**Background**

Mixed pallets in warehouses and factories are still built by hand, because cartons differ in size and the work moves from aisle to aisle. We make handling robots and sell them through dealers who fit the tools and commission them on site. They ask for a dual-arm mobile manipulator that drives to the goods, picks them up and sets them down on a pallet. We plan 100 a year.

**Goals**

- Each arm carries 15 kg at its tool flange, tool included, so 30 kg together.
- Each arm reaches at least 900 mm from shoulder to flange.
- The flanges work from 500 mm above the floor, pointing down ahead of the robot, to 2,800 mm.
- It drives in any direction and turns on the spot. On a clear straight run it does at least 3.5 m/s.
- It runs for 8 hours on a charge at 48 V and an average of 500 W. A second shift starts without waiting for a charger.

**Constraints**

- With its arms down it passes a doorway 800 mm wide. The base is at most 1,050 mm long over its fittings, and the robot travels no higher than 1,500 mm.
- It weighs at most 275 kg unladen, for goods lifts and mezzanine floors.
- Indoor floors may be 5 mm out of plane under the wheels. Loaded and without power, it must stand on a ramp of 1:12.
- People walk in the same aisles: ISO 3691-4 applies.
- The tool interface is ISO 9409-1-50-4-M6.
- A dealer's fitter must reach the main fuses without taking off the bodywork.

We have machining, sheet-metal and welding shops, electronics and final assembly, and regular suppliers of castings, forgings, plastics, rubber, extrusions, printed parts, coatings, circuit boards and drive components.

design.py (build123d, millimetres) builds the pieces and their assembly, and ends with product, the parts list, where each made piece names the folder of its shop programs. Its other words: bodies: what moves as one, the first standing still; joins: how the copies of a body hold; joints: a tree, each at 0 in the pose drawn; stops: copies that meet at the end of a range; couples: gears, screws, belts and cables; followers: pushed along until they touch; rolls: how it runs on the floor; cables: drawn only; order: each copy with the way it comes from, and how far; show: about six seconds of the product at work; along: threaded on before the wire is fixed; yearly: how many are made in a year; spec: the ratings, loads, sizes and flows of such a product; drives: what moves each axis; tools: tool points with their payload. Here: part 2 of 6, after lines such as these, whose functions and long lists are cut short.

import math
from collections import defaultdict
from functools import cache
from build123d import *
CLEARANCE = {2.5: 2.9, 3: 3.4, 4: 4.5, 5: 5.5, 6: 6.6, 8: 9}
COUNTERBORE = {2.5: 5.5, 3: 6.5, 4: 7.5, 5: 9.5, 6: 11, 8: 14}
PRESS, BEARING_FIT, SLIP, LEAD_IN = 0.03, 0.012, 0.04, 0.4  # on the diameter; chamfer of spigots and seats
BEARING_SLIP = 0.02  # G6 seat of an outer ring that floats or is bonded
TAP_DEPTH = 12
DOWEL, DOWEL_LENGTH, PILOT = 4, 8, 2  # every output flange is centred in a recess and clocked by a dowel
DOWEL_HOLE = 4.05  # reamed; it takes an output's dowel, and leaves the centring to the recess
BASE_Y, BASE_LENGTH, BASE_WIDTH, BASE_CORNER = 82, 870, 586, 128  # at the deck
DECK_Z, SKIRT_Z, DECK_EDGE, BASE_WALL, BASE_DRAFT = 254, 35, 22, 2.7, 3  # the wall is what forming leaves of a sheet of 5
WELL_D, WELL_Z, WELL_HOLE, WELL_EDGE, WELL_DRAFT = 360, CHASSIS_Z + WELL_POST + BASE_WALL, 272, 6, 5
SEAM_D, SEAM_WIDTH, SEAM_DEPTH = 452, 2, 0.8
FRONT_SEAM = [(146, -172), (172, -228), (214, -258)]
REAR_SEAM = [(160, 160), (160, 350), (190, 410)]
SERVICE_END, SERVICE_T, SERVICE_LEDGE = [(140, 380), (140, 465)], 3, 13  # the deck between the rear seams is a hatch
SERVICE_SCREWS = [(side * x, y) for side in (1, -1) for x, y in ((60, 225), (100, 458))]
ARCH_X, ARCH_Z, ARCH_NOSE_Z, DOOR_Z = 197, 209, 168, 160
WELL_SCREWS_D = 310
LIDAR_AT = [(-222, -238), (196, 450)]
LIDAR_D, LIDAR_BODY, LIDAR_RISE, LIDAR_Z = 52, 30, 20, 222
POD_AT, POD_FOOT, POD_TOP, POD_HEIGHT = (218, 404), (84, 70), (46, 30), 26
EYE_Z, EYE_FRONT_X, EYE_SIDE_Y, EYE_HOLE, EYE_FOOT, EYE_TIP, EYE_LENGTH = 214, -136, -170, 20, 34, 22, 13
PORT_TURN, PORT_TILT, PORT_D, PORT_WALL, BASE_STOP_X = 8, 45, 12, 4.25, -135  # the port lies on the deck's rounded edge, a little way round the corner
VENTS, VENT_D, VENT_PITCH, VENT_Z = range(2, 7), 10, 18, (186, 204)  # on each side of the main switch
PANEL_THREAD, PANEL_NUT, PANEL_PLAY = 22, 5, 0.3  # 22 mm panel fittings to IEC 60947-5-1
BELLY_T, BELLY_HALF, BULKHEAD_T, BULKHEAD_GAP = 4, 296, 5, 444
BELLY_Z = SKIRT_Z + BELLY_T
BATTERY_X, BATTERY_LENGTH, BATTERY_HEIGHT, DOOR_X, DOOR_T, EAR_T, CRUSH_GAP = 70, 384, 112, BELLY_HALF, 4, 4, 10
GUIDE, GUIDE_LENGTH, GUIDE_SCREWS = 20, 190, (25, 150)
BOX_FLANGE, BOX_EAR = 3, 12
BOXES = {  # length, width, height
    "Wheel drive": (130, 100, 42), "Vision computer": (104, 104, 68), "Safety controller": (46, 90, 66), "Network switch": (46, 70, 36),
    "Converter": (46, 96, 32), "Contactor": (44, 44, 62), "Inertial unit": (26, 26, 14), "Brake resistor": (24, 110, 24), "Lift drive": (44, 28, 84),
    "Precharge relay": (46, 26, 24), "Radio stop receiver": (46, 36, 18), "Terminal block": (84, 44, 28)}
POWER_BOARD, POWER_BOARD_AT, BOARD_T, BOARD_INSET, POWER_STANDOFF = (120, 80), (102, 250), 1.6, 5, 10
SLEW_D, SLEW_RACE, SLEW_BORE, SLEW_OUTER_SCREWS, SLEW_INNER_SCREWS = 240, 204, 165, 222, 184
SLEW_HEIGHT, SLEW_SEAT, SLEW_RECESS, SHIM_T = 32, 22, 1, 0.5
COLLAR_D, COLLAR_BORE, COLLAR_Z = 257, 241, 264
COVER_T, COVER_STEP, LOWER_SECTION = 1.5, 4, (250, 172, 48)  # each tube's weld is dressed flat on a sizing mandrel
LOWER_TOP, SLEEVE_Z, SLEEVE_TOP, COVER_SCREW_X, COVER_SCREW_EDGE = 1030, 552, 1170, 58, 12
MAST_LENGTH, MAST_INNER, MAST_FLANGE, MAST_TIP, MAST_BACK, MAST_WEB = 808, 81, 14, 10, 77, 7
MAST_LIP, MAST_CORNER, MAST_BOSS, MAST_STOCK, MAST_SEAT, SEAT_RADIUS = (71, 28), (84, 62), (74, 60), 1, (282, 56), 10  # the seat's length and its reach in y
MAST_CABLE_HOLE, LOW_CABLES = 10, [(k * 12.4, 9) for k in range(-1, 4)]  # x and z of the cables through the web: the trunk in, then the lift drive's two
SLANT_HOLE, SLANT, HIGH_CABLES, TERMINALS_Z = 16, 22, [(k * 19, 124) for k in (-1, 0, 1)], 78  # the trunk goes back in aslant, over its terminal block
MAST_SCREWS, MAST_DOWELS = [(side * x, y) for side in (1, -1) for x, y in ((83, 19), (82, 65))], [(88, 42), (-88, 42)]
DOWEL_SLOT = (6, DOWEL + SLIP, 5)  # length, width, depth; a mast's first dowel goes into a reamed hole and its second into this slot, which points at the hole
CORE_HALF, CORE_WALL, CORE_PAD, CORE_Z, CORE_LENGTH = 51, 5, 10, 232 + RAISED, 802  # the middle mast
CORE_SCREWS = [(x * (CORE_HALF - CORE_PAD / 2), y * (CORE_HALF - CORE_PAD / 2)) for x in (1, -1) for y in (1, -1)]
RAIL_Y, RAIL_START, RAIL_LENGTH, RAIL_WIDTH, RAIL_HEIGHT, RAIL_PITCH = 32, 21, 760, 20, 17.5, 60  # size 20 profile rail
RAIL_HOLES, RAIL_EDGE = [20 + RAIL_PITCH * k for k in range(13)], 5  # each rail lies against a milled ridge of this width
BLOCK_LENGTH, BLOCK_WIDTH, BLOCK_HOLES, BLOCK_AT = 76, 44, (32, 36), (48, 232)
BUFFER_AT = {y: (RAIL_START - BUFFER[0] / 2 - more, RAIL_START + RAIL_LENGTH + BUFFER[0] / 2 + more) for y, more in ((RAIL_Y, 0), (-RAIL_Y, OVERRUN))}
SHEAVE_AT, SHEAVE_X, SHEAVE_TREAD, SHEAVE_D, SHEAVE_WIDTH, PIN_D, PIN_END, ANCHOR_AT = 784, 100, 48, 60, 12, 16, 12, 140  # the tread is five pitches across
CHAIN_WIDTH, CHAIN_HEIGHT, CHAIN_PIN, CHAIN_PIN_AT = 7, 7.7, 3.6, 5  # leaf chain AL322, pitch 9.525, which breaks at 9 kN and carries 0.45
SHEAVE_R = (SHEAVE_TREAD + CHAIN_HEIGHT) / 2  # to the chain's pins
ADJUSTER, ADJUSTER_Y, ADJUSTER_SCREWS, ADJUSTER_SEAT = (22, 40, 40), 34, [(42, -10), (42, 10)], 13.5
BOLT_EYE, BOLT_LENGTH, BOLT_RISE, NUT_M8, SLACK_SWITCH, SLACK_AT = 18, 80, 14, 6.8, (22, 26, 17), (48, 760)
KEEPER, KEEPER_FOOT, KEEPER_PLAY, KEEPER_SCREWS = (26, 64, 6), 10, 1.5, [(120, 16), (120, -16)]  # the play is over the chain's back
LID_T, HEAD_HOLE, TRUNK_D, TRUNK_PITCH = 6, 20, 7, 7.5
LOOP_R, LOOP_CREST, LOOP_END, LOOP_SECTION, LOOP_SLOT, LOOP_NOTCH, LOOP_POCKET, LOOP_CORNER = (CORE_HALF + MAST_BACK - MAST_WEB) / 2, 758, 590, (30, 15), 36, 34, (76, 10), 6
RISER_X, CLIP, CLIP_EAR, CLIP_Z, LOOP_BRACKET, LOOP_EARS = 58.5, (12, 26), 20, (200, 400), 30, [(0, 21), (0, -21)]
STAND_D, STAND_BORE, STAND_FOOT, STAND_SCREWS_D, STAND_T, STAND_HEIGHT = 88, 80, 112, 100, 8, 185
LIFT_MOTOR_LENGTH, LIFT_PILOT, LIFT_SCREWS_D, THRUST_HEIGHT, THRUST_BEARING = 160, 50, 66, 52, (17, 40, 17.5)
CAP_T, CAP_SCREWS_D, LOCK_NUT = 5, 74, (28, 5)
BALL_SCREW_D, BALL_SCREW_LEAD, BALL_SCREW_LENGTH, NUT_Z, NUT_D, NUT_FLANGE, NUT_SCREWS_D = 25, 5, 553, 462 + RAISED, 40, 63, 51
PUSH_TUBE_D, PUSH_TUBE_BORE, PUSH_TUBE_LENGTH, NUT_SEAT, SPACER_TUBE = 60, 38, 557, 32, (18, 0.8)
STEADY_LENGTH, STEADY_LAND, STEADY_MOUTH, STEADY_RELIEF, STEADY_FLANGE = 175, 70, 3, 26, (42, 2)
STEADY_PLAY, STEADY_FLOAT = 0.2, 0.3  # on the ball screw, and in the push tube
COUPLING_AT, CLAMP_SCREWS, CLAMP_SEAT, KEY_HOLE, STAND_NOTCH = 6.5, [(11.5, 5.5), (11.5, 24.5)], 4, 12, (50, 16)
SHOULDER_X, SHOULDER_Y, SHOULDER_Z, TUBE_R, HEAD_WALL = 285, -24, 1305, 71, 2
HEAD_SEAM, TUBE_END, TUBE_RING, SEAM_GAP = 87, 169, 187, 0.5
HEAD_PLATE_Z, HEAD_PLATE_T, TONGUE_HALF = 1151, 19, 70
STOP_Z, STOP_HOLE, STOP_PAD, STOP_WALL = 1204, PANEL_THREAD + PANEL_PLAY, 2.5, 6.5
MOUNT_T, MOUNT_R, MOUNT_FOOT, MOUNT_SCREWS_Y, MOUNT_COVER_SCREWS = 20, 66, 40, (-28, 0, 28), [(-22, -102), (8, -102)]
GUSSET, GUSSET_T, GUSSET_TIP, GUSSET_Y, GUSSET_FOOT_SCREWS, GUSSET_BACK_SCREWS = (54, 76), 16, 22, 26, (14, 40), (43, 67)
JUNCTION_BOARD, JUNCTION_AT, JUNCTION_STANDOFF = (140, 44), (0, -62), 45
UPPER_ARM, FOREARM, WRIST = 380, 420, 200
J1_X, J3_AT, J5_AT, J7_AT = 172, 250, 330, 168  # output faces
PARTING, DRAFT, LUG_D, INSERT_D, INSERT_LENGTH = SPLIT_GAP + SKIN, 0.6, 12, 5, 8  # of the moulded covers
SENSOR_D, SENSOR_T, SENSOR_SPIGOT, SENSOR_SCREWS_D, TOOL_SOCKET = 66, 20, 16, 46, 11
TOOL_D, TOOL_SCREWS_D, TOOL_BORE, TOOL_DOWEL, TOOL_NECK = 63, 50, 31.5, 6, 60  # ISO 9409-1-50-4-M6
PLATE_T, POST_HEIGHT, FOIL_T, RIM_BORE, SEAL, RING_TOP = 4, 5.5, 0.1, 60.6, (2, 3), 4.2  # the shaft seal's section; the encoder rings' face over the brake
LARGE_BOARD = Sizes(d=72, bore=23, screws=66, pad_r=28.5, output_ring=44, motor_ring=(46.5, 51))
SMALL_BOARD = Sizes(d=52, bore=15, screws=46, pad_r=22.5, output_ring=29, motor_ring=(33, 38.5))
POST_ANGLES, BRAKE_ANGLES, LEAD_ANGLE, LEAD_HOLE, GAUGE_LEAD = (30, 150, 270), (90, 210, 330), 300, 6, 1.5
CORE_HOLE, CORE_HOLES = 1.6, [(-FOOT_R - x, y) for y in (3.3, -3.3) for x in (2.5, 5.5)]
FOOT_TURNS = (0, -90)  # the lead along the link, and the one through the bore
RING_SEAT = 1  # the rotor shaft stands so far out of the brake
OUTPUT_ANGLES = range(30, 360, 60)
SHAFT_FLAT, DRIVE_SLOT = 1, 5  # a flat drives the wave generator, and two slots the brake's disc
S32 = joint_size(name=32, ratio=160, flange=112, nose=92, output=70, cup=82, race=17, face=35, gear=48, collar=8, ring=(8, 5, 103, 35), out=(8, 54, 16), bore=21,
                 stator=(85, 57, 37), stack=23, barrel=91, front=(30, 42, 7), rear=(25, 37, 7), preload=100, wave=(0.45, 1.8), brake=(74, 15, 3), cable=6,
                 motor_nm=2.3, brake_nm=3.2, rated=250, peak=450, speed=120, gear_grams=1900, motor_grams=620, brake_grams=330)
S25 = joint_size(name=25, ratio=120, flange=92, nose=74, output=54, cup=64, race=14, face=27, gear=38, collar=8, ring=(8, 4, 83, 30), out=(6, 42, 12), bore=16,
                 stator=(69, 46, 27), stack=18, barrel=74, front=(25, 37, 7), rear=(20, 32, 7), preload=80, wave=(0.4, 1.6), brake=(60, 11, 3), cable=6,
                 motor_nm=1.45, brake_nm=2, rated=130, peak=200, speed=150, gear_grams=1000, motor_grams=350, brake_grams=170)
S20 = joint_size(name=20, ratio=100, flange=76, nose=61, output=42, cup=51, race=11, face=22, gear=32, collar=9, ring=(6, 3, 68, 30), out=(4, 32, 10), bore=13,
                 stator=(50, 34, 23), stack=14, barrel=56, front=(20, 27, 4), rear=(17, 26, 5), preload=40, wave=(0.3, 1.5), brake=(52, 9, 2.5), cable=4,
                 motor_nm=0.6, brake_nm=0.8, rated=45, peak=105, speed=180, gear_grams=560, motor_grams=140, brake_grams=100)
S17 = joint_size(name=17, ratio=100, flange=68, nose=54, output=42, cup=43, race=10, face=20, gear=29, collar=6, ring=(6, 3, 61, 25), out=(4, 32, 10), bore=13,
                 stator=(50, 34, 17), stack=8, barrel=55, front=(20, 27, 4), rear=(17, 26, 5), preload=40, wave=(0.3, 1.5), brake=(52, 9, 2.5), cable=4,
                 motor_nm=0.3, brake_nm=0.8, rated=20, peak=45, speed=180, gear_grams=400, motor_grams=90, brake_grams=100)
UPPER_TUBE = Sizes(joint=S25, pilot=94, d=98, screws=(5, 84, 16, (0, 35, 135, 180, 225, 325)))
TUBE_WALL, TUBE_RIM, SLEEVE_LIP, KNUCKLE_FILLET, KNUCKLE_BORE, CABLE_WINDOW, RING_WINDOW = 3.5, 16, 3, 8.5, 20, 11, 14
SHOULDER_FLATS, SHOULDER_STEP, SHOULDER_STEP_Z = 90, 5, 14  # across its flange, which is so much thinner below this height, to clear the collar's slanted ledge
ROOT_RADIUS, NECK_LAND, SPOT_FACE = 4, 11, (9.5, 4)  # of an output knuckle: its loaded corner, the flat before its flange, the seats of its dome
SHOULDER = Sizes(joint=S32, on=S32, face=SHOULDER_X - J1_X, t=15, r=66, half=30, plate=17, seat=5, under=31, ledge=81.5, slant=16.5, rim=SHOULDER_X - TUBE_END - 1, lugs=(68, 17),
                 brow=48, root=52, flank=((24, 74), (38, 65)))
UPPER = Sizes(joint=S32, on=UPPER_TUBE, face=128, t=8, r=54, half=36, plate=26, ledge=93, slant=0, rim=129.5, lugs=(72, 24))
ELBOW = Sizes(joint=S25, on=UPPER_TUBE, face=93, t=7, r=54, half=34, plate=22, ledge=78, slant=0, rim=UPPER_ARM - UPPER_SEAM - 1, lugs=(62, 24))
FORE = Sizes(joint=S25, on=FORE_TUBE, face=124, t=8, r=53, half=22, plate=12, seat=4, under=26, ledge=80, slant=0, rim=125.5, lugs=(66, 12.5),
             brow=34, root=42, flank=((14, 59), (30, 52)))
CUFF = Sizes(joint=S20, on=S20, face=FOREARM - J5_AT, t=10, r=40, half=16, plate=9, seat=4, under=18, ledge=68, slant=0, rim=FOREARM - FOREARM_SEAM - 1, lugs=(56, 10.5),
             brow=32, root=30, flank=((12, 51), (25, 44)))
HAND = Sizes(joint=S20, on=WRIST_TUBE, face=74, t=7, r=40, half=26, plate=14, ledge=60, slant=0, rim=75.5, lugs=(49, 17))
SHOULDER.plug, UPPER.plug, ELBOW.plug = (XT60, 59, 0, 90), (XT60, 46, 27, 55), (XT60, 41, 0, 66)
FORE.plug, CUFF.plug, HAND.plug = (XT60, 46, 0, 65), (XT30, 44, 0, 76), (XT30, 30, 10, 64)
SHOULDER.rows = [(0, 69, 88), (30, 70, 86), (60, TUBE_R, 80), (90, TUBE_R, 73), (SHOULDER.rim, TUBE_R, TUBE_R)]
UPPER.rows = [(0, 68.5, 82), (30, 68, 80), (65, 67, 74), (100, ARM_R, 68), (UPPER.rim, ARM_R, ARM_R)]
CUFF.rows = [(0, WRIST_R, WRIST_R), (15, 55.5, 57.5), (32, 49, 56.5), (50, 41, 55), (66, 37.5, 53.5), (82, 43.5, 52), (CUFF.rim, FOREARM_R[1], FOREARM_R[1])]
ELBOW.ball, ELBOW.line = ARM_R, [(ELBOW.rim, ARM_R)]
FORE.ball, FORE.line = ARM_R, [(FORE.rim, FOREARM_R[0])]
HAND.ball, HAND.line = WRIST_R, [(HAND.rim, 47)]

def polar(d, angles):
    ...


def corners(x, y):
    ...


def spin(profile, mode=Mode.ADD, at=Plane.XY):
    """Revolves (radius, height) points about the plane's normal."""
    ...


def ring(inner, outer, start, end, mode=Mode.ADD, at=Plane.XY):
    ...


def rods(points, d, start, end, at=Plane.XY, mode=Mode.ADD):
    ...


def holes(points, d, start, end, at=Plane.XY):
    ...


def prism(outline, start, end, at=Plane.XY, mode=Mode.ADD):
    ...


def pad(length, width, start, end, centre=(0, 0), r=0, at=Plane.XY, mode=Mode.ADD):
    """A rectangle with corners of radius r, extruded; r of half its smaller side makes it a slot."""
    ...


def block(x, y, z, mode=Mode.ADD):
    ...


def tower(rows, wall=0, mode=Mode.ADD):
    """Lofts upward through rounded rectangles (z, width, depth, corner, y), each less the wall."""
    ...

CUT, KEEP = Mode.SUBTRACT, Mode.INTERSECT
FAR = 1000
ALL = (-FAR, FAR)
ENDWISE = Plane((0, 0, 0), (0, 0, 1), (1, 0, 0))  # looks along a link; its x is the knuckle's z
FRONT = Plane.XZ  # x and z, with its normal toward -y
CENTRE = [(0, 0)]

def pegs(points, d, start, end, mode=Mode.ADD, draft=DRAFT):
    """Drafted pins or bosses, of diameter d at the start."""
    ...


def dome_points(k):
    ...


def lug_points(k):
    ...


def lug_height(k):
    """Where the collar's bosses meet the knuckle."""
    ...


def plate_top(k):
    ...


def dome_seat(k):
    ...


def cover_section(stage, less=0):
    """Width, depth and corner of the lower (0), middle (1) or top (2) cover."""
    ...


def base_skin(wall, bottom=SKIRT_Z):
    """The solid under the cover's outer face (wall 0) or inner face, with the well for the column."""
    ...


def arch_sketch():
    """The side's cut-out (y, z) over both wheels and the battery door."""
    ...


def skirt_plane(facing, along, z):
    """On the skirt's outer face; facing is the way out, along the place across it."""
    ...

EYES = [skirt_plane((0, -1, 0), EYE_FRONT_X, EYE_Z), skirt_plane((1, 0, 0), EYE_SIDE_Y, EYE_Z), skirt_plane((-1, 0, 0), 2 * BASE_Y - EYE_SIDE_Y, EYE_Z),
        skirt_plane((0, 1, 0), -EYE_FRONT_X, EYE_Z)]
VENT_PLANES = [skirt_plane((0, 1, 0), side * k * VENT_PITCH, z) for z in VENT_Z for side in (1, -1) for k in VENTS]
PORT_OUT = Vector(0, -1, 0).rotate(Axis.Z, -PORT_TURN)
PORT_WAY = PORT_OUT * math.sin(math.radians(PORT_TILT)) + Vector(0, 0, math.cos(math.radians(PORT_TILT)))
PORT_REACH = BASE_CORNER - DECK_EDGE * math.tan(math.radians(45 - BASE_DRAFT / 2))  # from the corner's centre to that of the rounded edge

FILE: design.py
PORT = Plane(Vector(BASE_CORNER - BASE_WIDTH / 2, BASE_Y - BASE_LENGTH / 2 + BASE_CORNER, DECK_Z - DECK_EDGE) + PORT_OUT * PORT_REACH + PORT_WAY * (DECK_EDGE - 0.1), z_dir=PORT_WAY)
BASE_STOP, MAIN_SWITCH = (skirt_plane((0, 1, 0), x, EYE_Z) for x in (BASE_STOP_X, 0))
WELL_SCREWS = polar(WELL_SCREWS_D, (45, 135, 225, 315))
DECK_SEAMS = [[(side * x, y) for x, y in seam] for seam in (FRONT_SEAM, REAR_SEAM) for side in (1, -1)]


def service_outline(grow=0):
    """The opening over fuses, contactors and computer: from the ring seam back between the rear seams."""
    seam = Edge.make_three_point_arc(*REAR_SEAM)
    (neck, start), (_, end) = SERVICE_END
    half = [(SEAM_D / 2, 100), (SEAM_D / 2, REAR_SEAM[1][1] + grow), (neck + grow, start + grow), (neck + grow, end + grow)]
    with BuildSketch() as outline:
        Polygon(*half, *[(-x, y) for x, y in reversed(half)], align=None)
        Circle(SEAM_D / 2 - grow, mode=CUT)
        with Locations([(side * seam.arc_center.X, seam.arc_center.Y) for side in (1, -1)]):
            Circle(seam.radius - grow, mode=CUT)
        fillet(outline.vertices().filter_by(lambda v: abs(v.Y - seam.arc_center.Y) > 1), 8)
    return outline.sketch


def make_service_hatch():
    with BuildPart() as hatch:
        extrude(service_outline(-SEAM_GAP), SERVICE_T)
        holes(SERVICE_SCREWS, CLEARANCE[4], 0, SERVICE_T)
    return hatch.part


def make_hatch_ledge():
    """Bonded under the deck round the opening."""
    with BuildPart() as ledge:
        with BuildSketch() as outline:
            add(service_outline())
            offset(amount=SERVICE_LEDGE)
            split(bisect_by=Plane.YZ)
            mirror(about=Plane.YZ)
        extrude(outline.sketch, SERVICE_T)
        extrude(service_outline(-SERVICE_LEDGE), SERVICE_T, mode=CUT)
        holes(SERVICE_SCREWS, 4, 0, SERVICE_T)
    return ledge.part


def make_base_cover():
    """Thermoformed in one piece; but for the hatch, its panel seams are routed grooves"""
    with BuildPart() as cover:
        add(base_skin(0))
        add(base_skin(BASE_WALL, SKIRT_Z - 1), mode=CUT)
        for side in (1, -1):
            extrude(arch_sketch().moved(Pos(side * ARCH_X, 0, 0)), 200, dir=(side, 0, 0), mode=CUT)
        holes(CENTRE, WELL_HOLE, 0, DECK_Z)
        holes(WELL_SCREWS, CLEARANCE[6], 0, DECK_Z)
        holes(LIDAR_AT, LIDAR_D + 4, DECK_Z - 2 * BASE_WALL, DECK_Z)
        holes(CENTRE, PORT_D + PANEL_PLAY, -8, 1, PORT)
        for eye in EYES:
            holes(CENTRE, EYE_HOLE, -6, 1, eye)
        for fitting in (BASE_STOP, MAIN_SWITCH):
            holes(CENTRE, STOP_HOLE, -6, 1, fitting)
        for vent in VENT_PLANES:
            holes(CENTRE, VENT_D, -6, 1, vent)
        with BuildSketch(Plane.XY.offset(DECK_Z)):
            Circle((SEAM_D + SEAM_WIDTH) / 2)
            Circle((SEAM_D - SEAM_WIDTH) / 2, mode=CUT)
            for seam in DECK_SEAMS:
                SlotArc(Edge.make_three_point_arc(*seam), SEAM_WIDTH)
        extrude(amount=-SEAM_DEPTH, mode=CUT)
        extrude(service_outline().moved(Pos(0, 0, DECK_Z)), -2 * BASE_WALL, mode=CUT)
    return cover.part


DOOR_SCREWS = [(side * (BATTERY_LENGTH + GUIDE + 1) / 2, GUIDE / 2) for side in (1, -1)]
GRIP, GRIP_Z = (110, 26), 80


def make_battery_door():
    """Steel; it bears on the belly plate and both bulkheads, clear of the pack. x runs along the base, y up from the belly plate."""
    with BuildPart() as door:
        pad(BULKHEAD_GAP + 2 * BULKHEAD_T, DOOR_Z - 2 - SKIRT_Z, 0, DOOR_T, (0, (DOOR_Z - 2 + SKIRT_Z) / 2 - BELLY_Z), 6)
        holes(DOOR_SCREWS, CLEARANCE[6], 0, DOOR_T)
    return door.part


def make_lidar_cup():
    """Bonded under the deck; z = 0 is the lidar's seat."""
    top, r = DECK_Z - BASE_WALL - LIDAR_Z, LIDAR_D / 2 + 1
    with BuildPart() as cup:
        spin([(0, -3), (r + 3, -3, 1), (r + 3, top - 3), (r + 9, top - 3), (r + 9, top), (r, top), (r, 0), (0, 0)])
        holes(polar(36, (90, 270)), CLEARANCE[3], -3, 0)
        pad(24, 9, -3, 12, (r, 0), mode=CUT)
    return cup.part


def hood_skin(wall):
    rows = [(POD_HEIGHT * h - wall, *(top + (foot - top) * f for foot, top in zip(POD_FOOT, POD_TOP)), 10 + 20 * f) for h, f in ((0, 1), (0.25, 0.55), (0.6, 0.2), (1, 0))]
    with BuildPart() as skin:
        tower(rows, 0.7 * wall)
        pegs([(LIDAR_AT[1][0] - POD_AT[0], LIDAR_AT[1][1] - POD_AT[1])], LIDAR_D + 4 + 2 * wall, -wall, POD_HEIGHT, CUT, BASE_DRAFT)
    return skin.part


def make_lidar_hood():
    """The raised pod beside the rear lidar."""
    with BuildPart() as hood:
        add(hood_skin(0))
        add(hood_skin(BASE_WALL), mode=CUT)
    return hood.part


def make_camera_boss():
    with BuildPart() as boss:
        spin([(7.1, -7), (EYE_HOLE / 2 - 0.1, -7, 0.5), (EYE_HOLE / 2 - 0.1, 0), (EYE_FOOT / 2, 0), (EYE_FOOT / 2, 1), (EYE_TIP / 2 + 1.5, 5), (EYE_TIP / 2, EYE_LENGTH, 1),
              (6, EYE_LENGTH), (6, EYE_LENGTH - 2), (7.1, EYE_LENGTH - 2)])
    return boss.part



def lead_point(g, out=0):
    return polar(2 * (g.lead_r + out), [LEAD_ANGLE])


def bearing_plate(g):
    """Between gear and motor: it centres both and carries the front rotor bearing, whose outer ring is bonded against its shoulder and locates the rotor."""
    seat, hub = (g.front[1] + BEARING_SLIP) / 2, PLATE_T - 1 + g.front[2]
    spigot = (g.stator[0] - SLIP) / 2
    with BuildPart() as plate:
        spin([(seat - 1.75, 1.5), (g.pilot / 2, 1.5), (g.pilot / 2, 0, LEAD_IN), (g.flange / 2, 0, LEAD_IN), (g.flange / 2, PLATE_T, LEAD_IN), (spigot, PLATE_T),
              (spigot, PLATE_T + 2, LEAD_IN), (seat + 2.5, PLATE_T + 2), (seat + 2.5, hub), (seat, hub, LEAD_IN), (seat, PLATE_T - 1), (seat - 1.75, PLATE_T - 1)])
        holes(polar(g.ring[2], g.ring_angles), CLEARANCE[g.ring[1]], 0, PLATE_T)
        holes(lead_point(g, GAUGE_LEAD), 3, 0, PLATE_T + 2)
    return plate.part


def board_screws(board):
    return polar(board.screws, POST_ANGLES)


SEAT_SCREWS, SEAT_FOOT, SEAT_WALL = polar(82, (0, 120, 240)), 2.5, 3


def joint_housing(g):
    """A cup for the stator; the rear rotor bearing floats in its floor, which carries the brake. On size 25 a rim round the brake carries and cools the drive board."""
    front = g.gear + PLATE_T
    bore, barrel, seat = g.stator[0] / 2, (g.barrel - SLIP) / 2, (g.rear[1] + BEARING_SLIP) / 2
    floor, end, top = g.rear_z - front, g.end - front, g.board_z - FOIL_T - front
    rim = [(barrel, top, 1), (RIM_BORE / 2, top, LEAD_IN), (RIM_BORE / 2, end)] if g is S25 else [(barrel, end, 1)]
    with BuildPart() as housing:
        spin([(bore, 0, LEAD_IN), (g.flange / 2, 0, LEAD_IN), (g.flange / 2, g.collar, LEAD_IN), (barrel, g.collar), *rim, (seat, end, 0.3),
              (seat, floor, LEAD_IN), (bore - 0.8, floor), (bore - 0.8, floor - 1), (bore, floor - 1)])
        holes(polar(g.ring[2], g.ring_angles), CLEARANCE[g.ring[1]], 0, g.collar)
        holes(polar(g.brake_screws, BRAKE_ANGLES), g.brake[2], floor, end)
        holes(lead_point(g), LEAD_HOLE, floor, top)
        if g is S25:
            holes(board_screws(g.board), 2.5, top - 8, top)
        if g is S32:
            holes(SEAT_SCREWS, 2.5, end - 7, end)
    return housing.part


def make_board_seat():
    """Over the brake of size 32: it carries the drive board and leads its heat into the housing."""
    r, bore, roof, top = S32.barrel / 2 - 0.5, S32.brake[0] / 2 + 0.1, S32.brake[1] + 0.5, S32.board_z - FOIL_T - S32.end
    with BuildPart() as seat:
        spin([(bore, 0, LEAD_IN), (r, 0, LEAD_IN), (r, SEAT_FOOT), (bore + SEAT_WALL, SEAT_FOOT), (bore + SEAT_WALL, top, 2), (RIM_BORE / 2, top), (RIM_BORE / 2, roof), (bore, roof)])
        holes(SEAT_SCREWS, CLEARANCE[2.5], 0, SEAT_FOOT)
        holes(SEAT_SCREWS, COUNTERBORE[2.5], SEAT_FOOT, top)
        holes(board_screws(LARGE_BOARD), 2.5, roof, top)
        holes(lead_point(S32), LEAD_HOLE, roof, top)
    return seat.part


def shaft_seats(g):
    """Diameter, start and end of the seats for wave generator, front bearing, rotor, rear bearing and brake disc."""
    sizes = (g.hub + PRESS, g.front[0] + BEARING_FIT, g.seat - SLIP, g.rear[0] + BEARING_FIT, g.tail - SLIP)
    ends = [z - g.face - 1 for z in (g.front_z, g.rotor_z, g.rear_z, g.end, g.end + g.brake[1] + RING_SEAT)]
    return list(zip(sizes, [0, *ends], ends))


def rotor_shaft(g):
    """Ground in steps from the wave generator's seat down to the brake's; bearings, rotor and disc go on from the rear. The end of the flat stops the wave generator."""
    bore, seats = (g.bore + 1) / 2, shaft_seats(g)
    outline = [point for d, start, end in seats for point in ((d / 2, start), (d / 2, end, 0.2))]
    with BuildPart() as shaft:
        spin([(bore, SEAL[1]), (g.bore / 2 + SEAL[0], SEAL[1]), (g.bore / 2 + SEAL[0], 0, 0.3), (*outline[0], LEAD_IN), *outline[1:], (bore, seats[-1][2])])
        block((g.hub / 2 - SHAFT_FLAT, FAR), ALL, (0, g.cam), CUT)
        block(ALL, (-DRIVE_SLOT / 2, DRIVE_SLOT / 2), (seats[-1][1] + 0.5, FAR), CUT)
    return shaft.part


def rotor_spacer(g):
    """Between the front bearing's inner ring and the bonded rotor: it takes the wave generator's thrust."""
    with BuildPart() as spacer:
        ring(g.front[0] + 0.1, g.front[0] + 2, 0, g.rotor_z - g.front_z - g.front[2])
    return spacer.part


def tube_seats(g):
    """Diameter, start and end of the output tube's body, and of its journal."""
    shoulder = g.end + g.brake[1] + 1
    return [(g.bore, 0, shoulder), (g.journal - SLIP, shoulder, g.tube - 1)]


def output_tube(g):
    """Pressed into the output up to a lip, it shields the cable. The shaft seal runs on its body; its journal carries the output encoder's ring and runs in a bush."""
    with BuildPart() as tube:
        for d, start, end in tube_seats(g):
            ring(g.bore - 2, d, start, end)
    return tube.part


def tube_bush(g):
    """In the drive board's bore, it centres the output tube on the read head; z = 0 is the board's underside."""
    bore, r = g.journal / 2, g.board.bore / 2
    with BuildPart() as bush:
        spin([(bore, -1), (r + 0.7, -1), (r + 0.7, 0), (r, 0), (r, BOARD_T, 0.3), (bore, BOARD_T, 0.3)])
    return bush.part


def make_tube_bush_32():
    return tube_bush(S32)


def make_tube_bush_25():
    return tube_bush(S25)


def make_tube_bush_20():
    return tube_bush(S20)


def make_bearing_plate_32():
    return bearing_plate(S32)


def make_bearing_plate_25():
    return bearing_plate(S25)


def make_bearing_plate_20():
    return bearing_plate(S20)


def make_bearing_plate_17():
    return bearing_plate(S17)


def make_joint_housing_32():
    return joint_housing(S32)


def make_joint_housing_25():
    return joint_housing(S25)


def make_joint_housing_20():
    return joint_housing(S20)


def make_joint_housing_17():
    return joint_housing(S17)


def make_rotor_shaft_32():
    return rotor_shaft(S32)


def make_rotor_shaft_25():
    return rotor_shaft(S25)


def make_rotor_shaft_20():
    return rotor_shaft(S20)


def make_rotor_shaft_17():
    return rotor_shaft(S17)


def make_rotor_spacer_32():
    return rotor_spacer(S32)


def make_rotor_spacer_25():
    return rotor_spacer(S25)


def make_rotor_spacer_20():
    return rotor_spacer(S20)


def make_output_tube_32():
    return output_tube(S32)


def make_output_tube_25():
    return output_tube(S25)


def make_output_tube_20():
    return output_tube(S20)


def make_output_tube_17():
    return output_tube(S17)


def round_board(size):
    with BuildPart() as board:
        ring(size.bore, size.d, 0, BOARD_T)
        holes(board_screws(size), 2.7, 0, BOARD_T)
        for turn in FOOT_TURNS:
            holes(CORE_HOLES, CORE_HOLE, 0, BOARD_T, Plane.XY.rotated((0, 0, turn)))
    return board.part


def make_large_drive_board():
    return round_board(LARGE_BOARD)


def make_drive_board():
    return round_board(SMALL_BOARD)


def make_last_drive_board():
    return round_board(SMALL_BOARD)



def flange_screws(k):
    """Thread, points and length of the screws in a knuckle's flange."""
    if hasattr(k.on, "screws"):
        thread, circle, length, angles = k.on.screws
        return thread, polar(circle, angles), length
    thread, circle, length = k.on.out
    return thread, polar(circle, OUTPUT_ANGLES), {4: 16, 8: 30}[thread]


def dowel_point(g):
    return polar(g.out[1], [180])

def knuckle_flange(k):
    """Square to the link, with a recess that centres the tube or the twist joint's output."""
    on_tube, foot = hasattr(k.on, "screws"), k.face - k.t
    thread, points, _ = flange_screws(k)
    spin([(0, foot), (k.r, foot), (k.r, k.face + PILOT, LEAD_IN), (0, k.face + PILOT)], at=ENDWISE)
    recess = (k.on.pilot if on_tube else k.on.output) / 2
    spin([(0, k.face), (recess, k.face), (recess, k.face + PILOT - LEAD_IN), (recess + LEAD_IN, k.face + PILOT), (0, k.face + PILOT)], CUT, ENDWISE)
    holes(points, CLEARANCE[thread], foot, k.face, ENDWISE)
    holes(CENTRE, KNUCKLE_BORE, foot - 10, k.face, ENDWISE)
    if not on_tube:
        holes(dowel_point(k.on), DOWEL_HOLE, foot, k.face, ENDWISE)


def knuckle_plan(k, r):
    """Seen along the pitch axis: a disc, a neck, and fillets into disc and flange."""
    foot = k.face - k.t
    with BuildSketch() as plan:
        Circle(r)
        Rectangle(foot, 2 * k.half, align=(Align.MIN, Align.CENTER))
        with Locations((foot, 0)):
            Rectangle(1, 2 * (k.half + KNUCKLE_FILLET + 0.5), align=(Align.MIN, Align.CENTER))
        fillet(plan.vertices().filter_by(lambda v: abs(abs(v.Y) - k.half) < 0.01), KNUCKLE_FILLET)
    return plan.sketch


def ring_knuckle(k):
    """Holds the housing of a pitch joint in a deep ring, which also takes its heat."""
    g = k.joint
    low = g.mount - g.split
    with BuildPart() as knuckle:
        extrude(knuckle_plan(k, g.flange / 2).moved(Pos(0, 0, low)), k.plate)
        knuckle_flange(k)
        spin([(0, low), (g.barrel / 2 + LEAD_IN, low), (g.barrel / 2, low + LEAD_IN), (g.barrel / 2, low + k.plate), (0, low + k.plate)], CUT)
        holes(polar(g.ring[2], g.ring_angles), g.ring[1], low, low + min(k.plate, TAP_DEPTH + 2))
        holes(lug_points(k), CLEARANCE[4], low, low + k.plate)
        holes(lug_points(k), LUG_D + 0.5, low, lug_height(k))
        start, end = g.flange / 2 + 1, k.face - k.t - 2
        pad(end - start, RING_WINDOW, low, low + k.plate, ((start + end) / 2, 0), FAR, mode=CUT)
    return knuckle.part


def output_pockets(k):
    """Radius and roof of the round pockets under an output knuckle: for the bearing, and where needed for the gear's screws."""
    g = k.joint
    heads = g.split - g.face + g.ring[1] + 1.5
    return [(g.flange / 2 + 2, heads)] * (heads > k.under) + [(g.nose / 2 + 2.5, g.split - PILOT)]


def output_plan(k):
    """Seen along the pitch axis: the disc runs on tangents to the cheeks, and these narrow into the neck."""
    foot, r, width = k.face - k.t, k.joint.output / 2 + 2, k.flank[1][0]
    cheek = output_pockets(k)[-1][0]
    touch = polar(2 * r, [math.degrees(math.atan2(width, cheek) + math.acos(r / math.hypot(cheek, width)))])[0]
    half = [touch, (cheek, width), (foot - KNUCKLE_FILLET - 4, k.half), (foot, k.half), (foot, k.half + KNUCKLE_FILLET + 0.5), (foot + 1, k.half + KNUCKLE_FILLET + 0.5)]
    with BuildSketch() as plan:
        Circle(r)
        Polygon(*[(x, -y) for x, y in half], *reversed(half), align=None)
        fillet(plan.vertices().filter_by(lambda v: abs(abs(v.Y) - k.half) < 0.01), KNUCKLE_FILLET)
    return plan.sketch


def tail_slope(k):
    """The bevel (x, z) behind an output knuckle's bolts."""
    x, top = -k.joint.output / 2 - 3, plate_top(k)
    return (x + k.plate, top), (x, top - k.plate / 2)


def cable_way(k):
    """Of an output knuckle: the floor of the groove in its back, and the end centres of the window through its neck."""
    g = k.joint
    return plate_top(k) - g.cable, (g.nose / 2 + 10 + CABLE_WINDOW / 2, k.face - k.t - ROOT_RADIUS - 1 - CABLE_WINDOW / 2)


def output_knuckle(k):
    """Bolts to the output of a pitch joint; two cheeks reach round the bearing and carry the load into the neck."""
    g, foot = k.joint, k.face - k.t
    under, top, (floor, (start, end)) = g.split - PILOT, plate_top(k), cable_way(k)
    with BuildPart() as knuckle:
        extrude(output_plan(k), top)
        prism([(-FAR, k.under), (foot + 1, k.under), (foot + 1, k.root), (foot - NECK_LAND, k.root), (k.brow, top), *tail_slope(k), (-FAR, tail_slope(k)[1][1])], -FAR, FAR, FRONT, KEEP)
        half = [*k.flank, (k.r, k.flank[1][1]), (k.r, 0)]
        prism([(-y, z) for y, z in half] + half[::-1], -FAR, FAR, Plane.YZ, KEEP)
        knuckle_flange(k)
        if k is SHOULDER:
            block(ALL, (-SHOULDER_FLATS / 2, SHOULDER_FLATS / 2), ALL, KEEP)
            block((foot, foot + SHOULDER_STEP), ALL, (-FAR, SHOULDER_STEP_Z), CUT)
        for r, roof in output_pockets(k):
            with BuildPart(mode=CUT) as pocket:
                rods(CENTRE, 2 * r, 0, roof)
                fillet(pocket.edges().sort_by(Axis.Z)[-1], ROOT_RADIUS)
        spin([(0, under), (g.output / 2 + LEAD_IN, under), (g.output / 2, under + LEAD_IN), (g.output / 2, g.split), (0, g.split)], CUT)
        bolts = polar(g.out[1], OUTPUT_ANGLES)
        holes(bolts, CLEARANCE[g.out[0]], under, top)
        holes(bolts, COUNTERBORE[g.out[0]], g.split + k.seat, top)
        holes(dowel_point(g), DOWEL_HOLE, under, top)
        holes(dome_points(k), 3, under, top)
        holes(dome_points(k), SPOT_FACE[0], dome_seat(k), top)
        holes(lug_points(k), 4, k.under, k.under + TAP_DEPTH - 1)
        holes(CENTRE, 4 * g.cable, under, top)
        pad(start + g.cable + 1.5, g.cable + 1.5, floor, top, (start / 2, 0), FAR, mode=CUT)
        pad(end - start + CABLE_WINDOW, CABLE_WINDOW, 0, top, ((start + end) / 2, 0), FAR, mode=CUT)
    return knuckle.part


def make_shoulder_knuckle():
    return output_knuckle(SHOULDER)


def make_upper_arm_knuckle():
    return ring_knuckle(UPPER)


def make_elbow_knuckle():
    return ring_knuckle(ELBOW)


def make_forearm_knuckle():
    return output_knuckle(FORE)


def make_cuff_knuckle():
    return output_knuckle(CUFF)


def make_wrist_knuckle():
    return ring_knuckle(HAND)


def link_tube(k, output_at):
    """From a knuckle's flange to the collar of the twist joint that sits in its far end."""
    t, g = k.on, k.on.joint
    length, step = output_at - g.mount - k.face, PILOT + SLEEVE_LIP + 0.2
    bore, waist, pilot = g.barrel / 2, g.barrel / 2 + TUBE_WALL, (t.pilot - SLIP) / 2
    with BuildPart() as tube:
        spin([(bore, 0, LEAD_IN), (pilot, 0, LEAD_IN), (pilot, step), (t.d / 2, step), (t.d / 2, TUBE_RIM), (waist, TUBE_RIM), (waist, length - TUBE_RIM),
              (g.flange / 2, length - TUBE_RIM), (g.flange / 2, length, LEAD_IN), (bore, length, LEAD_IN)])
        holes(flange_screws(k)[1], t.screws[0], 0, TAP_DEPTH)
        holes(polar(g.ring[2], g.ring_angles), g.ring[1], length - TAP_DEPTH, length)
    return tube.part


def make_upper_arm_tube():
    return link_tube(UPPER, J3_AT)


def make_forearm_tube():
    return link_tube(FORE, J5_AT)


def make_wrist_tube():
    return link_tube(HAND, J7_AT)


ADAPTER_LENGTH, ADAPTER_FLOOR, ADAPTER_BORE = UPPER_ARM - J3_AT - ELBOW.face, 8, 70


def make_elbow_adapter():
    """A cup on the output of J3 that offers the elbow knuckle a tube's end."""
    outer, floor = (UPPER_TUBE.pilot - SLIP) / 2, ADAPTER_LENGTH - ADAPTER_FLOOR
    with BuildPart() as adapter:
        spin([(ADAPTER_BORE / 2, 0, LEAD_IN), (outer, 0, LEAD_IN), (outer, ADAPTER_LENGTH + PILOT, LEAD_IN), (S25.output / 2, ADAPTER_LENGTH + PILOT, LEAD_IN),
              (S25.output / 2, ADAPTER_LENGTH), (KNUCKLE_BORE / 2, ADAPTER_LENGTH), (KNUCKLE_BORE / 2, floor), (ADAPTER_BORE / 2, floor)])
        holes(flange_screws(ELBOW)[1], UPPER_TUBE.screws[0], 0, TAP_DEPTH)
        holes(polar(S25.out[1], OUTPUT_ANGLES), CLEARANCE[S25.out[0]], floor, ADAPTER_LENGTH)
        holes(dowel_point(S25), DOWEL_HOLE, floor, ADAPTER_LENGTH)
    return adapter.part


TOOL_T, TOOL_SEAT, SENSOR_SCREWS = WRIST - J7_AT - SENSOR_T, 6, polar(SENSOR_SCREWS_D, (90, 180, 270))
TOOL_DOWEL_POINT = polar(TOOL_SCREWS_D, [0])


def make_tool_flange():
    """ISO 9409-1-50-4-M6."""
    with BuildPart() as flange:
        spin([(SENSOR_SPIGOT / 2, 0, LEAD_IN), (TOOL_NECK / 2, 0, LEAD_IN), (TOOL_NECK / 2, SLEEVE_LIP + 0.2), (TOOL_D / 2, SLEEVE_LIP + 0.2), (TOOL_D / 2, TOOL_T, LEAD_IN),
              (TOOL_BORE / 2, TOOL_T, LEAD_IN), (TOOL_BORE / 2, TOOL_T - 6), (SENSOR_SPIGOT / 2, TOOL_T - 6)])
        holes(polar(TOOL_SCREWS_D, range(45, 360, 90)), 6, 0, TOOL_T)
        holes(TOOL_DOWEL_POINT, TOOL_DOWEL, 0, TOOL_T)
        holes(SENSOR_SCREWS, CLEARANCE[5], 0, TOOL_T)
        holes(SENSOR_SCREWS, COUNTERBORE[5], TOOL_SEAT, TOOL_T)
    return flange.part


# ======== Head and column: the inside ========

MOUNT_X, MOUNT_DROP = J1_X - S32.mount - MOUNT_T / 2, SHOULDER_Z - SLEEVE_TOP
MOUNT_SCREWS = [(side * MOUNT_X, SHOULDER_Y + y) for side in (1, -1) for y in MOUNT_SCREWS_Y]
HEAD_MAST_SCREWS, HEAD_DOWELS = [(x, -y) for x, y in MAST_SCREWS], [(x, -y) for x, y in MAST_DOWELS]
GUSSET_SCREWS = [(side * (MOUNT_X - MOUNT_T / 2 - x), SHOULDER_Y + GUSSET_Y) for side in (1, -1) for x in GUSSET_FOOT_SCREWS]
HEAD_SENSOR_AT, HEAD_SEAT, HEAD_WINDOW_Y = (0, -56), 10, 40


def board_holes(size, centre=(0, 0)):
    return [(centre[0] + x, centre[1] + y) for x, y in corners(size[0] / 2 - BOARD_INSET, size[1] / 2 - BOARD_INSET)]


def box_holes(name, centre=(0, 0)):
    length, width, _ = BOXES[name]
    x, y = (length + BOX_EAR) / 2, width / 2 - 10
    return [(centre[0] + u, centre[1] + v) for u, v in (corners(x, y) if width > 80 else [(x, 0), (-x, 0)])]


def make_shoulder_mount():
    """Stands on the head plate and holds J1; its x is the robot's y."""
    with BuildPart() as mount:
        with BuildSketch() as outline:
            Circle(MOUNT_R)
            Rectangle(2 * MOUNT_FOOT, MOUNT_DROP, align=(Align.CENTER, Align.MAX))
            fillet(outline.vertices().filter_by(lambda v: -MOUNT_DROP / 2 < v.Y < -1), 20)
        extrude(amount=MOUNT_T)
        bore = S32.barrel / 2
        spin([(0, 0), (bore + LEAD_IN, 0), (bore, LEAD_IN), (bore, MOUNT_T - LEAD_IN), (bore + LEAD_IN, MOUNT_T), (0, MOUNT_T)], CUT)
        holes(polar(S32.ring[2], S32.ring_angles), S32.ring[1], 0, MOUNT_T)
        holes(MOUNT_COVER_SCREWS, 4, 0, MOUNT_T)
        holes([(GUSSET_Y, z - MOUNT_DROP) for z in GUSSET_BACK_SCREWS], CLEARANCE[8], 0, MOUNT_T)
        holes([(y, MOUNT_T / 2) for y in MOUNT_SCREWS_Y], 8, MOUNT_DROP - 20, MOUNT_DROP, FRONT)
    return mount.part


def make_shoulder_gusset():
    """Props a shoulder mount against the moment of J2; x runs inward from the mount and y up."""
    length, height = GUSSET
    with BuildPart() as gusset:
        prism([(0, 0), (length, 0), (length, GUSSET_TIP), (GUSSET_TIP, height), (0, height)], 0, GUSSET_T)
        holes([(x, GUSSET_T / 2) for x in GUSSET_FOOT_SCREWS], 8, -20, 0, FRONT)
        holes([(y, GUSSET_T / 2) for y in GUSSET_BACK_SCREWS], 8, 0, 19, Plane.YZ)
    return gusset.part


def make_head_plate():
    width, depth, corner = cover_section(2, COVER_T + 0.2)
    depth -= 2 * 2.9  # room for the head cover's tongues
    with BuildPart() as plate:
        pad(width, depth, 0, HEAD_PLATE_T, r=corner)
        pad(110, 56, 0, HEAD_PLATE_T, (0, HEAD_WINDOW_Y), 14, mode=CUT)
        holes(HEAD_MAST_SCREWS + MOUNT_SCREWS + GUSSET_SCREWS, CLEARANCE[8], 0, HEAD_PLATE_T)
        holes(MOUNT_SCREWS + GUSSET_SCREWS, COUNTERBORE[8], 0, HEAD_PLATE_T - HEAD_SEAT)
        holes(HEAD_MAST_SCREWS, COUNTERBORE[8], HEAD_SEAT, HEAD_PLATE_T)
        holes(HEAD_DOWELS[:1], DOWEL, 0, HEAD_PLATE_T)
        pad(*DOWEL_SLOT[:2], 0, DOWEL_SLOT[2], HEAD_DOWELS[1], FAR, mode=CUT)
        holes([(RISER_X, -LOOP_R)], HEAD_HOLE, 0, HEAD_PLATE_T)
        pad(LOOP_SLOT, LOOP_POCKET[0], 0, LOOP_POCKET[1], r=LOOP_CORNER, mode=CUT)  # room for the energy chain with the column down
        holes(board_holes(JUNCTION_BOARD, JUNCTION_AT), 3, HEAD_PLATE_T - 9, HEAD_PLATE_T)
        holes(box_holes("Inertial unit", HEAD_SENSOR_AT), 4, HEAD_PLATE_T - 10, HEAD_PLATE_T)
        for side in (1, -1):
            holes([(x, SLEEVE_TOP - COVER_SCREW_EDGE - HEAD_PLATE_Z) for x in (COVER_SCREW_X, -COVER_SCREW_X)], 5, side * (depth / 2 - TAP_DEPTH), side * depth / 2, FRONT)
    return plate.part


BLOCK_SCREWS = [(RAIL_Y + y, MAST_LENGTH - at + z) for at in BLOCK_AT for y, z in corners(BLOCK_HOLES[0] / 2, BLOCK_HOLES[1] / 2)]
ANCHOR_POINT = (SHEAVE_R, MAST_LENGTH - ANCHOR_AT)
MAST_OUTER = MAST_INNER + MAST_FLANGE
MAST_HALF = [(MAST_BOSS[0], MAST_BACK - MAST_WEB), MAST_BOSS, (MAST_INNER - MAST_STOCK, MAST_BOSS[1] - 6), (MAST_INNER - MAST_STOCK, MAST_LIP[1] + 6), MAST_LIP, (MAST_LIP[0], MAST_TIP),
             (MAST_OUTER, MAST_TIP), (MAST_OUTER, MAST_CORNER[1]), (MAST_CORNER[0], MAST_BACK)]
MAST_SECTION = MAST_HALF + [(-x, y) for x, y in reversed(MAST_HALF)]


def make_channel_mast():
    """One extrusion serves twice: upright on the turret, and upside down under the head. Its foot and the carriages' seats are milled in one set-up."""
    with BuildPart() as mast:
        with BuildSketch() as section:
            Polygon(*MAST_SECTION, align=None)
            fillet(section.vertices(), 2)
        extrude(amount=MAST_LENGTH)
        pad(2 * (MAST_INNER + SHIM_T), 2 * MAST_SEAT[0], -MAST_SEAT[1], 0, (0, MAST_LENGTH), SEAT_RADIUS, FRONT, CUT)
        holes(MAST_SCREWS, 8, 0, 22)
        holes(MAST_DOWELS, DOWEL, 0, DOWEL_LENGTH / 2)
        holes(BLOCK_SCREWS, CLEARANCE[5], -FAR, FAR, Plane.YZ)
        holes([ANCHOR_POINT, *((y, ANCHOR_POINT[1] + z) for y, z in ADJUSTER_SCREWS)], 8, -FAR, FAR, Plane.YZ)
        holes([SLACK_AT], 4, -FAR, FAR, Plane.YZ)
        holes(LOW_CABLES, MAST_CABLE_HOLE, -FAR, 0, FRONT)
        holes(HIGH_CABLES, SLANT_HOLE, -FAR, 0, FRONT)
        holes(box_holes("Terminal block", (0, TERMINALS_Z)), 4, -FAR, 0, FRONT)
        holes([(x - CLIP_EAR, z) for x in (0, RISER_X) for z in CLIP_Z] + [(x, LOOP_END + z) for z, x in LOOP_EARS], 4, -FAR, 0, FRONT)
    return mast.part


def make_carriage_shim():
    """Between two carriages and their mast. The masts nest with its room free; then the gap is measured, and a shim of that thickness slid in. x runs along the mast."""
    with BuildPart() as shim:
        pad(BLOCK_AT[1] - BLOCK_AT[0] + BLOCK_LENGTH, BLOCK_WIDTH, 0, SHIM_T, (MAST_LENGTH - sum(BLOCK_AT) / 2, 0), 3)
        holes([(z, y - RAIL_Y) for y, z in BLOCK_SCREWS], CLEARANCE[5], 0, SHIM_T)
    return shim.part


CHAIN_X = SHEAVE_X + SHEAVE_WIDTH / 2


def make_chain_adjuster():
    """On the lower mast; a chain's anchor bolt passes through it between two nuts. x runs out from the mast."""
    thick, width, height = ADJUSTER
    screws_at = [(y - ADJUSTER_Y, z) for y, z in ADJUSTER_SCREWS]
    with BuildPart() as adjuster:
        pad(thick, width, -height / 2, height / 2)
        holes([(0, SHEAVE_R - ADJUSTER_Y)], CLEARANCE[8], -height / 2, height / 2)
        holes(screws_at, CLEARANCE[8], -thick / 2, thick / 2, Plane.YZ)
        holes(screws_at, COUNTERBORE[8], ADJUSTER_SEAT - thick / 2, thick / 2, Plane.YZ)
    return adjuster.part


def make_chain_keeper():
    """A fork on the mast lid; its prongs reach over the chain on both sides of the sheave's crest, and keep a slack one between the flanges."""
    length, width, height = KEEPER
    start, reach, rise = SHEAVE_X - 1, SHEAVE_TREAD / 2 + CHAIN_HEIGHT + KEEPER_PLAY, CORE_LENGTH + LID_T - SHEAVE_AT
    with BuildPart() as keeper:
        pad(length, width, 0, height, (start + length / 2, 0), 3)
        pad(2 * (length - KEEPER_FOOT), round(2 * math.sqrt(reach ** 2 - rise ** 2)), 0, height, (start, 0), 2, mode=CUT)
        holes(KEEPER_SCREWS, CLEARANCE[4], 0, height)
    return keeper.part


RAIL_SCREWS = [(y, RAIL_START + z) for y in (RAIL_Y, -RAIL_Y) for z in RAIL_HOLES]
BUFFER_POINTS = [(y, z) for y, ends in BUFFER_AT.items() for z in ends]
RIDGE_Y = RAIL_Y - (RAIL_WIDTH + RAIL_EDGE) / 2


def make_core_mast():
    """A square hollow extrusion round the screw, thickened where the four rails lie on milled seats."""
    thin, thick, start = CORE_HALF - CORE_WALL, CORE_HALF - CORE_PAD, RAIL_Y - 8
    half = [(thick, -thin), (thick, -start), (thin, 5 - start), (thin, start - 5), (thick, start), (thick, thin)]
    with BuildPart() as mast:
        with BuildSketch() as section:
            Rectangle(2 * CORE_HALF, 2 * CORE_HALF)
            Polygon(*half, *[(-x, -y) for x, y in half], align=None, mode=CUT)
            fillet(section.vertices().filter_by(lambda v: abs(v.X) < CORE_HALF - 1), 2)
        extrude(amount=CORE_LENGTH)
        for centre in corners(CORE_HALF, RIDGE_Y):
            pad(2 * MAST_STOCK, RAIL_EDGE, RAIL_START + 1, RAIL_START + RAIL_LENGTH - 1, centre)
        pad(LOOP_SLOT, 2 * LOOP_NOTCH, -FAR, FAR, (0, CORE_LENGTH), LOOP_CORNER, FRONT, CUT)
        holes(RAIL_SCREWS, 5, -FAR, FAR, Plane.YZ)
        holes(BUFFER_POINTS, 8, -FAR, FAR, Plane.YZ)
        holes([(0, SHEAVE_AT)], PIN_D, -FAR, FAR, Plane.YZ)
        holes(CORE_SCREWS, 5, CORE_LENGTH - TAP_DEPTH, CORE_LENGTH)
    return mast.part


def make_mast_lid():
    """Carries the middle cover; the top mast, the sheaves and the energy chain pass through it."""
    width, depth, corner = cover_section(1, COVER_T + 0.1)
    gap, sheaves = 2, SHEAVE_X + SHEAVE_WIDTH
    with BuildPart() as lid:
        pad(width, depth, 0, LID_T, r=corner)
        with BuildSketch() as opening:
            half = [(LOOP_SLOT / 2, LOOP_R), (LOOP_SLOT / 2, -CORE_HALF - 1), (MAST_LIP[0] - gap, -CORE_HALF - 1), (MAST_LIP[0] - gap, gap - MAST_TIP), (MAST_OUTER + gap, gap - MAST_TIP),
                    (MAST_OUTER + gap, SHEAVE_D / 2), (sheaves + gap, SHEAVE_D / 2), (sheaves + gap, -SHEAVE_D / 2 - gap), (MAST_OUTER + 2 * gap, -MAST_CORNER[1]), (MAST_CORNER[0] + gap, -MAST_BACK - gap)]
            Polygon(*half, *[(-x, y) for x, y in reversed(half)], align=None)
            fillet(opening.vertices(), 3)
        extrude(amount=LID_T, dir=(0, 0, 1), mode=CUT)
        holes(CORE_SCREWS, CLEARANCE[5], 0, LID_T)
        holes([(side * x, y) for side in (1, -1) for x, y in KEEPER_SCREWS], 4, 0, LID_T)
    return lid.part


NUT_SCREWS, NUT_T = polar(NUT_SCREWS_D, range(45, 360, 90)), 10
PIN_AT, PIN_SCREWS = CORE_Z + SHEAVE_AT - NUT_Z - NUT_T, polar(NUT_SCREWS_D, (0, 180))


def make_push_tube():
    """Its foot is faced and bored 40 H7 in one set-up, for the g6 body of a DIN 69051 ball nut."""
    with BuildPart() as tube:
        spin([(NUT_D / 2, 0, LEAD_IN), (PUSH_TUBE_D / 2, 0), (PUSH_TUBE_D / 2, PUSH_TUBE_LENGTH), (PUSH_TUBE_BORE / 2, PUSH_TUBE_LENGTH), (PUSH_TUBE_BORE / 2, NUT_SEAT), (NUT_D / 2, NUT_SEAT)])
        holes(NUT_SCREWS, 5, 0, 14)
        holes([(0, PIN_AT)], PIN_D, -FAR, FAR, Plane.YZ)
        holes(PIN_SCREWS, 5, PIN_AT, PUSH_TUBE_LENGTH)
    return tube.part


def make_screw_steady():
    """A greased bush that hangs in the push tube's head, where the sheave pin locks it; z = 0 is the underside of its flange.

    With the column low, the ball screw's long free end runs in it and cannot whirl."""
    r, bore, rim, top = (PUSH_TUBE_BORE - STEADY_FLOAT) / 2, (BALL_SCREW_D + STEADY_PLAY) / 2, STEADY_FLANGE[0] / 2, STEADY_FLANGE[1]
    land, relief = STEADY_LAND - STEADY_LENGTH, STEADY_RELIEF / 2
    with BuildPart() as steady:
        spin([(bore, -STEADY_LENGTH, STEADY_MOUTH), (r, -STEADY_LENGTH, 1), (r, 0), (rim, 0), (rim, top, LEAD_IN), (relief, top, LEAD_IN), (relief, land + 1), (bore, land)])
        holes([(0, PIN_AT - PUSH_TUBE_LENGTH)], PIN_D + 1, -FAR, FAR, Plane.YZ)
    return steady.part


def make_sheave_pin():
    """Slides through the push tube and the core mast; each end screw draws a sheave's race and a spacer against the mast."""
    seat, end, shoulder, r = (PIN_END - SLIP) / 2, SHEAVE_X + SHEAVE_WIDTH - 0.5, SHEAVE_X - 0.5, (PIN_D - SLIP) / 2
    with BuildPart() as pin:
        spin([(0, -end), (seat, -end, LEAD_IN), (seat, -shoulder), (r, -shoulder, 0.8), (r, shoulder, 0.8), (seat, shoulder), (seat, end, LEAD_IN), (0, end)])
        for side in (1, -1):
            holes(CENTRE, 6, side * (end - 14), side * end)
    return pin.part


def make_sheave_spacer():
    with BuildPart() as spacer:
        ring(SPACER_TUBE[0] - 2 * SPACER_TUBE[1], SPACER_TUBE[0], 0, SHEAVE_X - CORE_HALF)
    return spacer.part


STAND_SCREWS, LIFT_SCREWS = polar(STAND_SCREWS_D, range(45, 360, 90)), polar(LIFT_SCREWS_D, range(45, 360, 90))
THRUST_SEAT, CAP_SCREWS = 24, polar(CAP_SCREWS_D, range(0, 360, 90))


def make_motor_stand():
    """The lift motor hangs in it, and the screw's thrust goes down its wall. The trunk leaves by its rear notch, the motor's cable by the front one."""
    top = STAND_HEIGHT - STAND_T
    with BuildPart() as stand:
        spin([(STAND_BORE / 2, 0, LEAD_IN), (STAND_FOOT / 2, 0, LEAD_IN), (STAND_FOOT / 2, STAND_T, LEAD_IN), (STAND_D / 2, STAND_T), (STAND_D / 2, STAND_HEIGHT, LEAD_IN),
              (LIFT_PILOT / 2, STAND_HEIGHT, LEAD_IN), (LIFT_PILOT / 2, top), (STAND_BORE / 2, top)])
        holes(STAND_SCREWS, CLEARANCE[5], 0, STAND_T)
        holes(LIFT_SCREWS, CLEARANCE[5], top, STAND_HEIGHT)
        block((-STAND_NOTCH[0] / 2, STAND_NOTCH[0] / 2), ALL, (0, STAND_NOTCH[1]), CUT)
    return stand.part


def make_thrust_housing():
    bore, outer, width = THRUST_BEARING
    seat = THRUST_HEIGHT + 0.5 - width
    with BuildPart() as housing:
        spin([(21, -3), ((LIFT_PILOT - SLIP) / 2, -3, LEAD_IN), ((LIFT_PILOT - SLIP) / 2, 0), (STAND_D / 2, 0, LEAD_IN), (STAND_D / 2, THRUST_HEIGHT, LEAD_IN),
              ((outer - BEARING_FIT) / 2, THRUST_HEIGHT, LEAD_IN), ((outer - BEARING_FIT) / 2, seat), (outer / 2 - 3, seat), (outer / 2 - 3, seat - 5), (21, seat - 5)])
        holes(LIFT_SCREWS, CLEARANCE[5], 0, THRUST_HEIGHT)
        holes(LIFT_SCREWS, COUNTERBORE[5], THRUST_SEAT, THRUST_HEIGHT)
        holes([(7, COUPLING_AT + CLAMP_SCREWS[1][1] - STAND_T)], KEY_HOLE, 0, FAR, FRONT)  # reaches the coupling's clamp screw
        holes(CAP_SCREWS, 5, THRUST_HEIGHT - TAP_DEPTH - 2, THRUST_HEIGHT)
    return housing.part

def make_bearing_cap():
    """Holds the thrust bearing's outer ring down; the heads of the ball nut's screws dip into its four large holes."""
    with BuildPart() as cap:
        ring(THRUST_BEARING[1] - 10, STAND_D, 0, CAP_T)
        holes(CAP_SCREWS, CLEARANCE[5], 0, CAP_T)
        holes(NUT_SCREWS, 11, 0, CAP_T)
    return cap.part


COLLAR_SCREWS = polar((COLLAR_D + COLLAR_BORE) / 2, range(45, 360, 90))
SLEW_INNER, SLEW_OUTER = polar(SLEW_INNER_SCREWS, (0, 80, 100, 180, 240, 300)), polar(SLEW_OUTER_SCREWS, range(15, 360, 30))  # the inner ones lie clear of the mast
YAW_SCREWS, TURRET_SEAT, SLEW_INNER_SEAT = polar(S32.out[1], [a + 90 for a in OUTPUT_ANGLES]), 5, 7.5
YAW_DOWEL, CABLE_GROOVE = polar(S32.out[1], [270]), (21, 4, 3)  # width, length, height of its floor
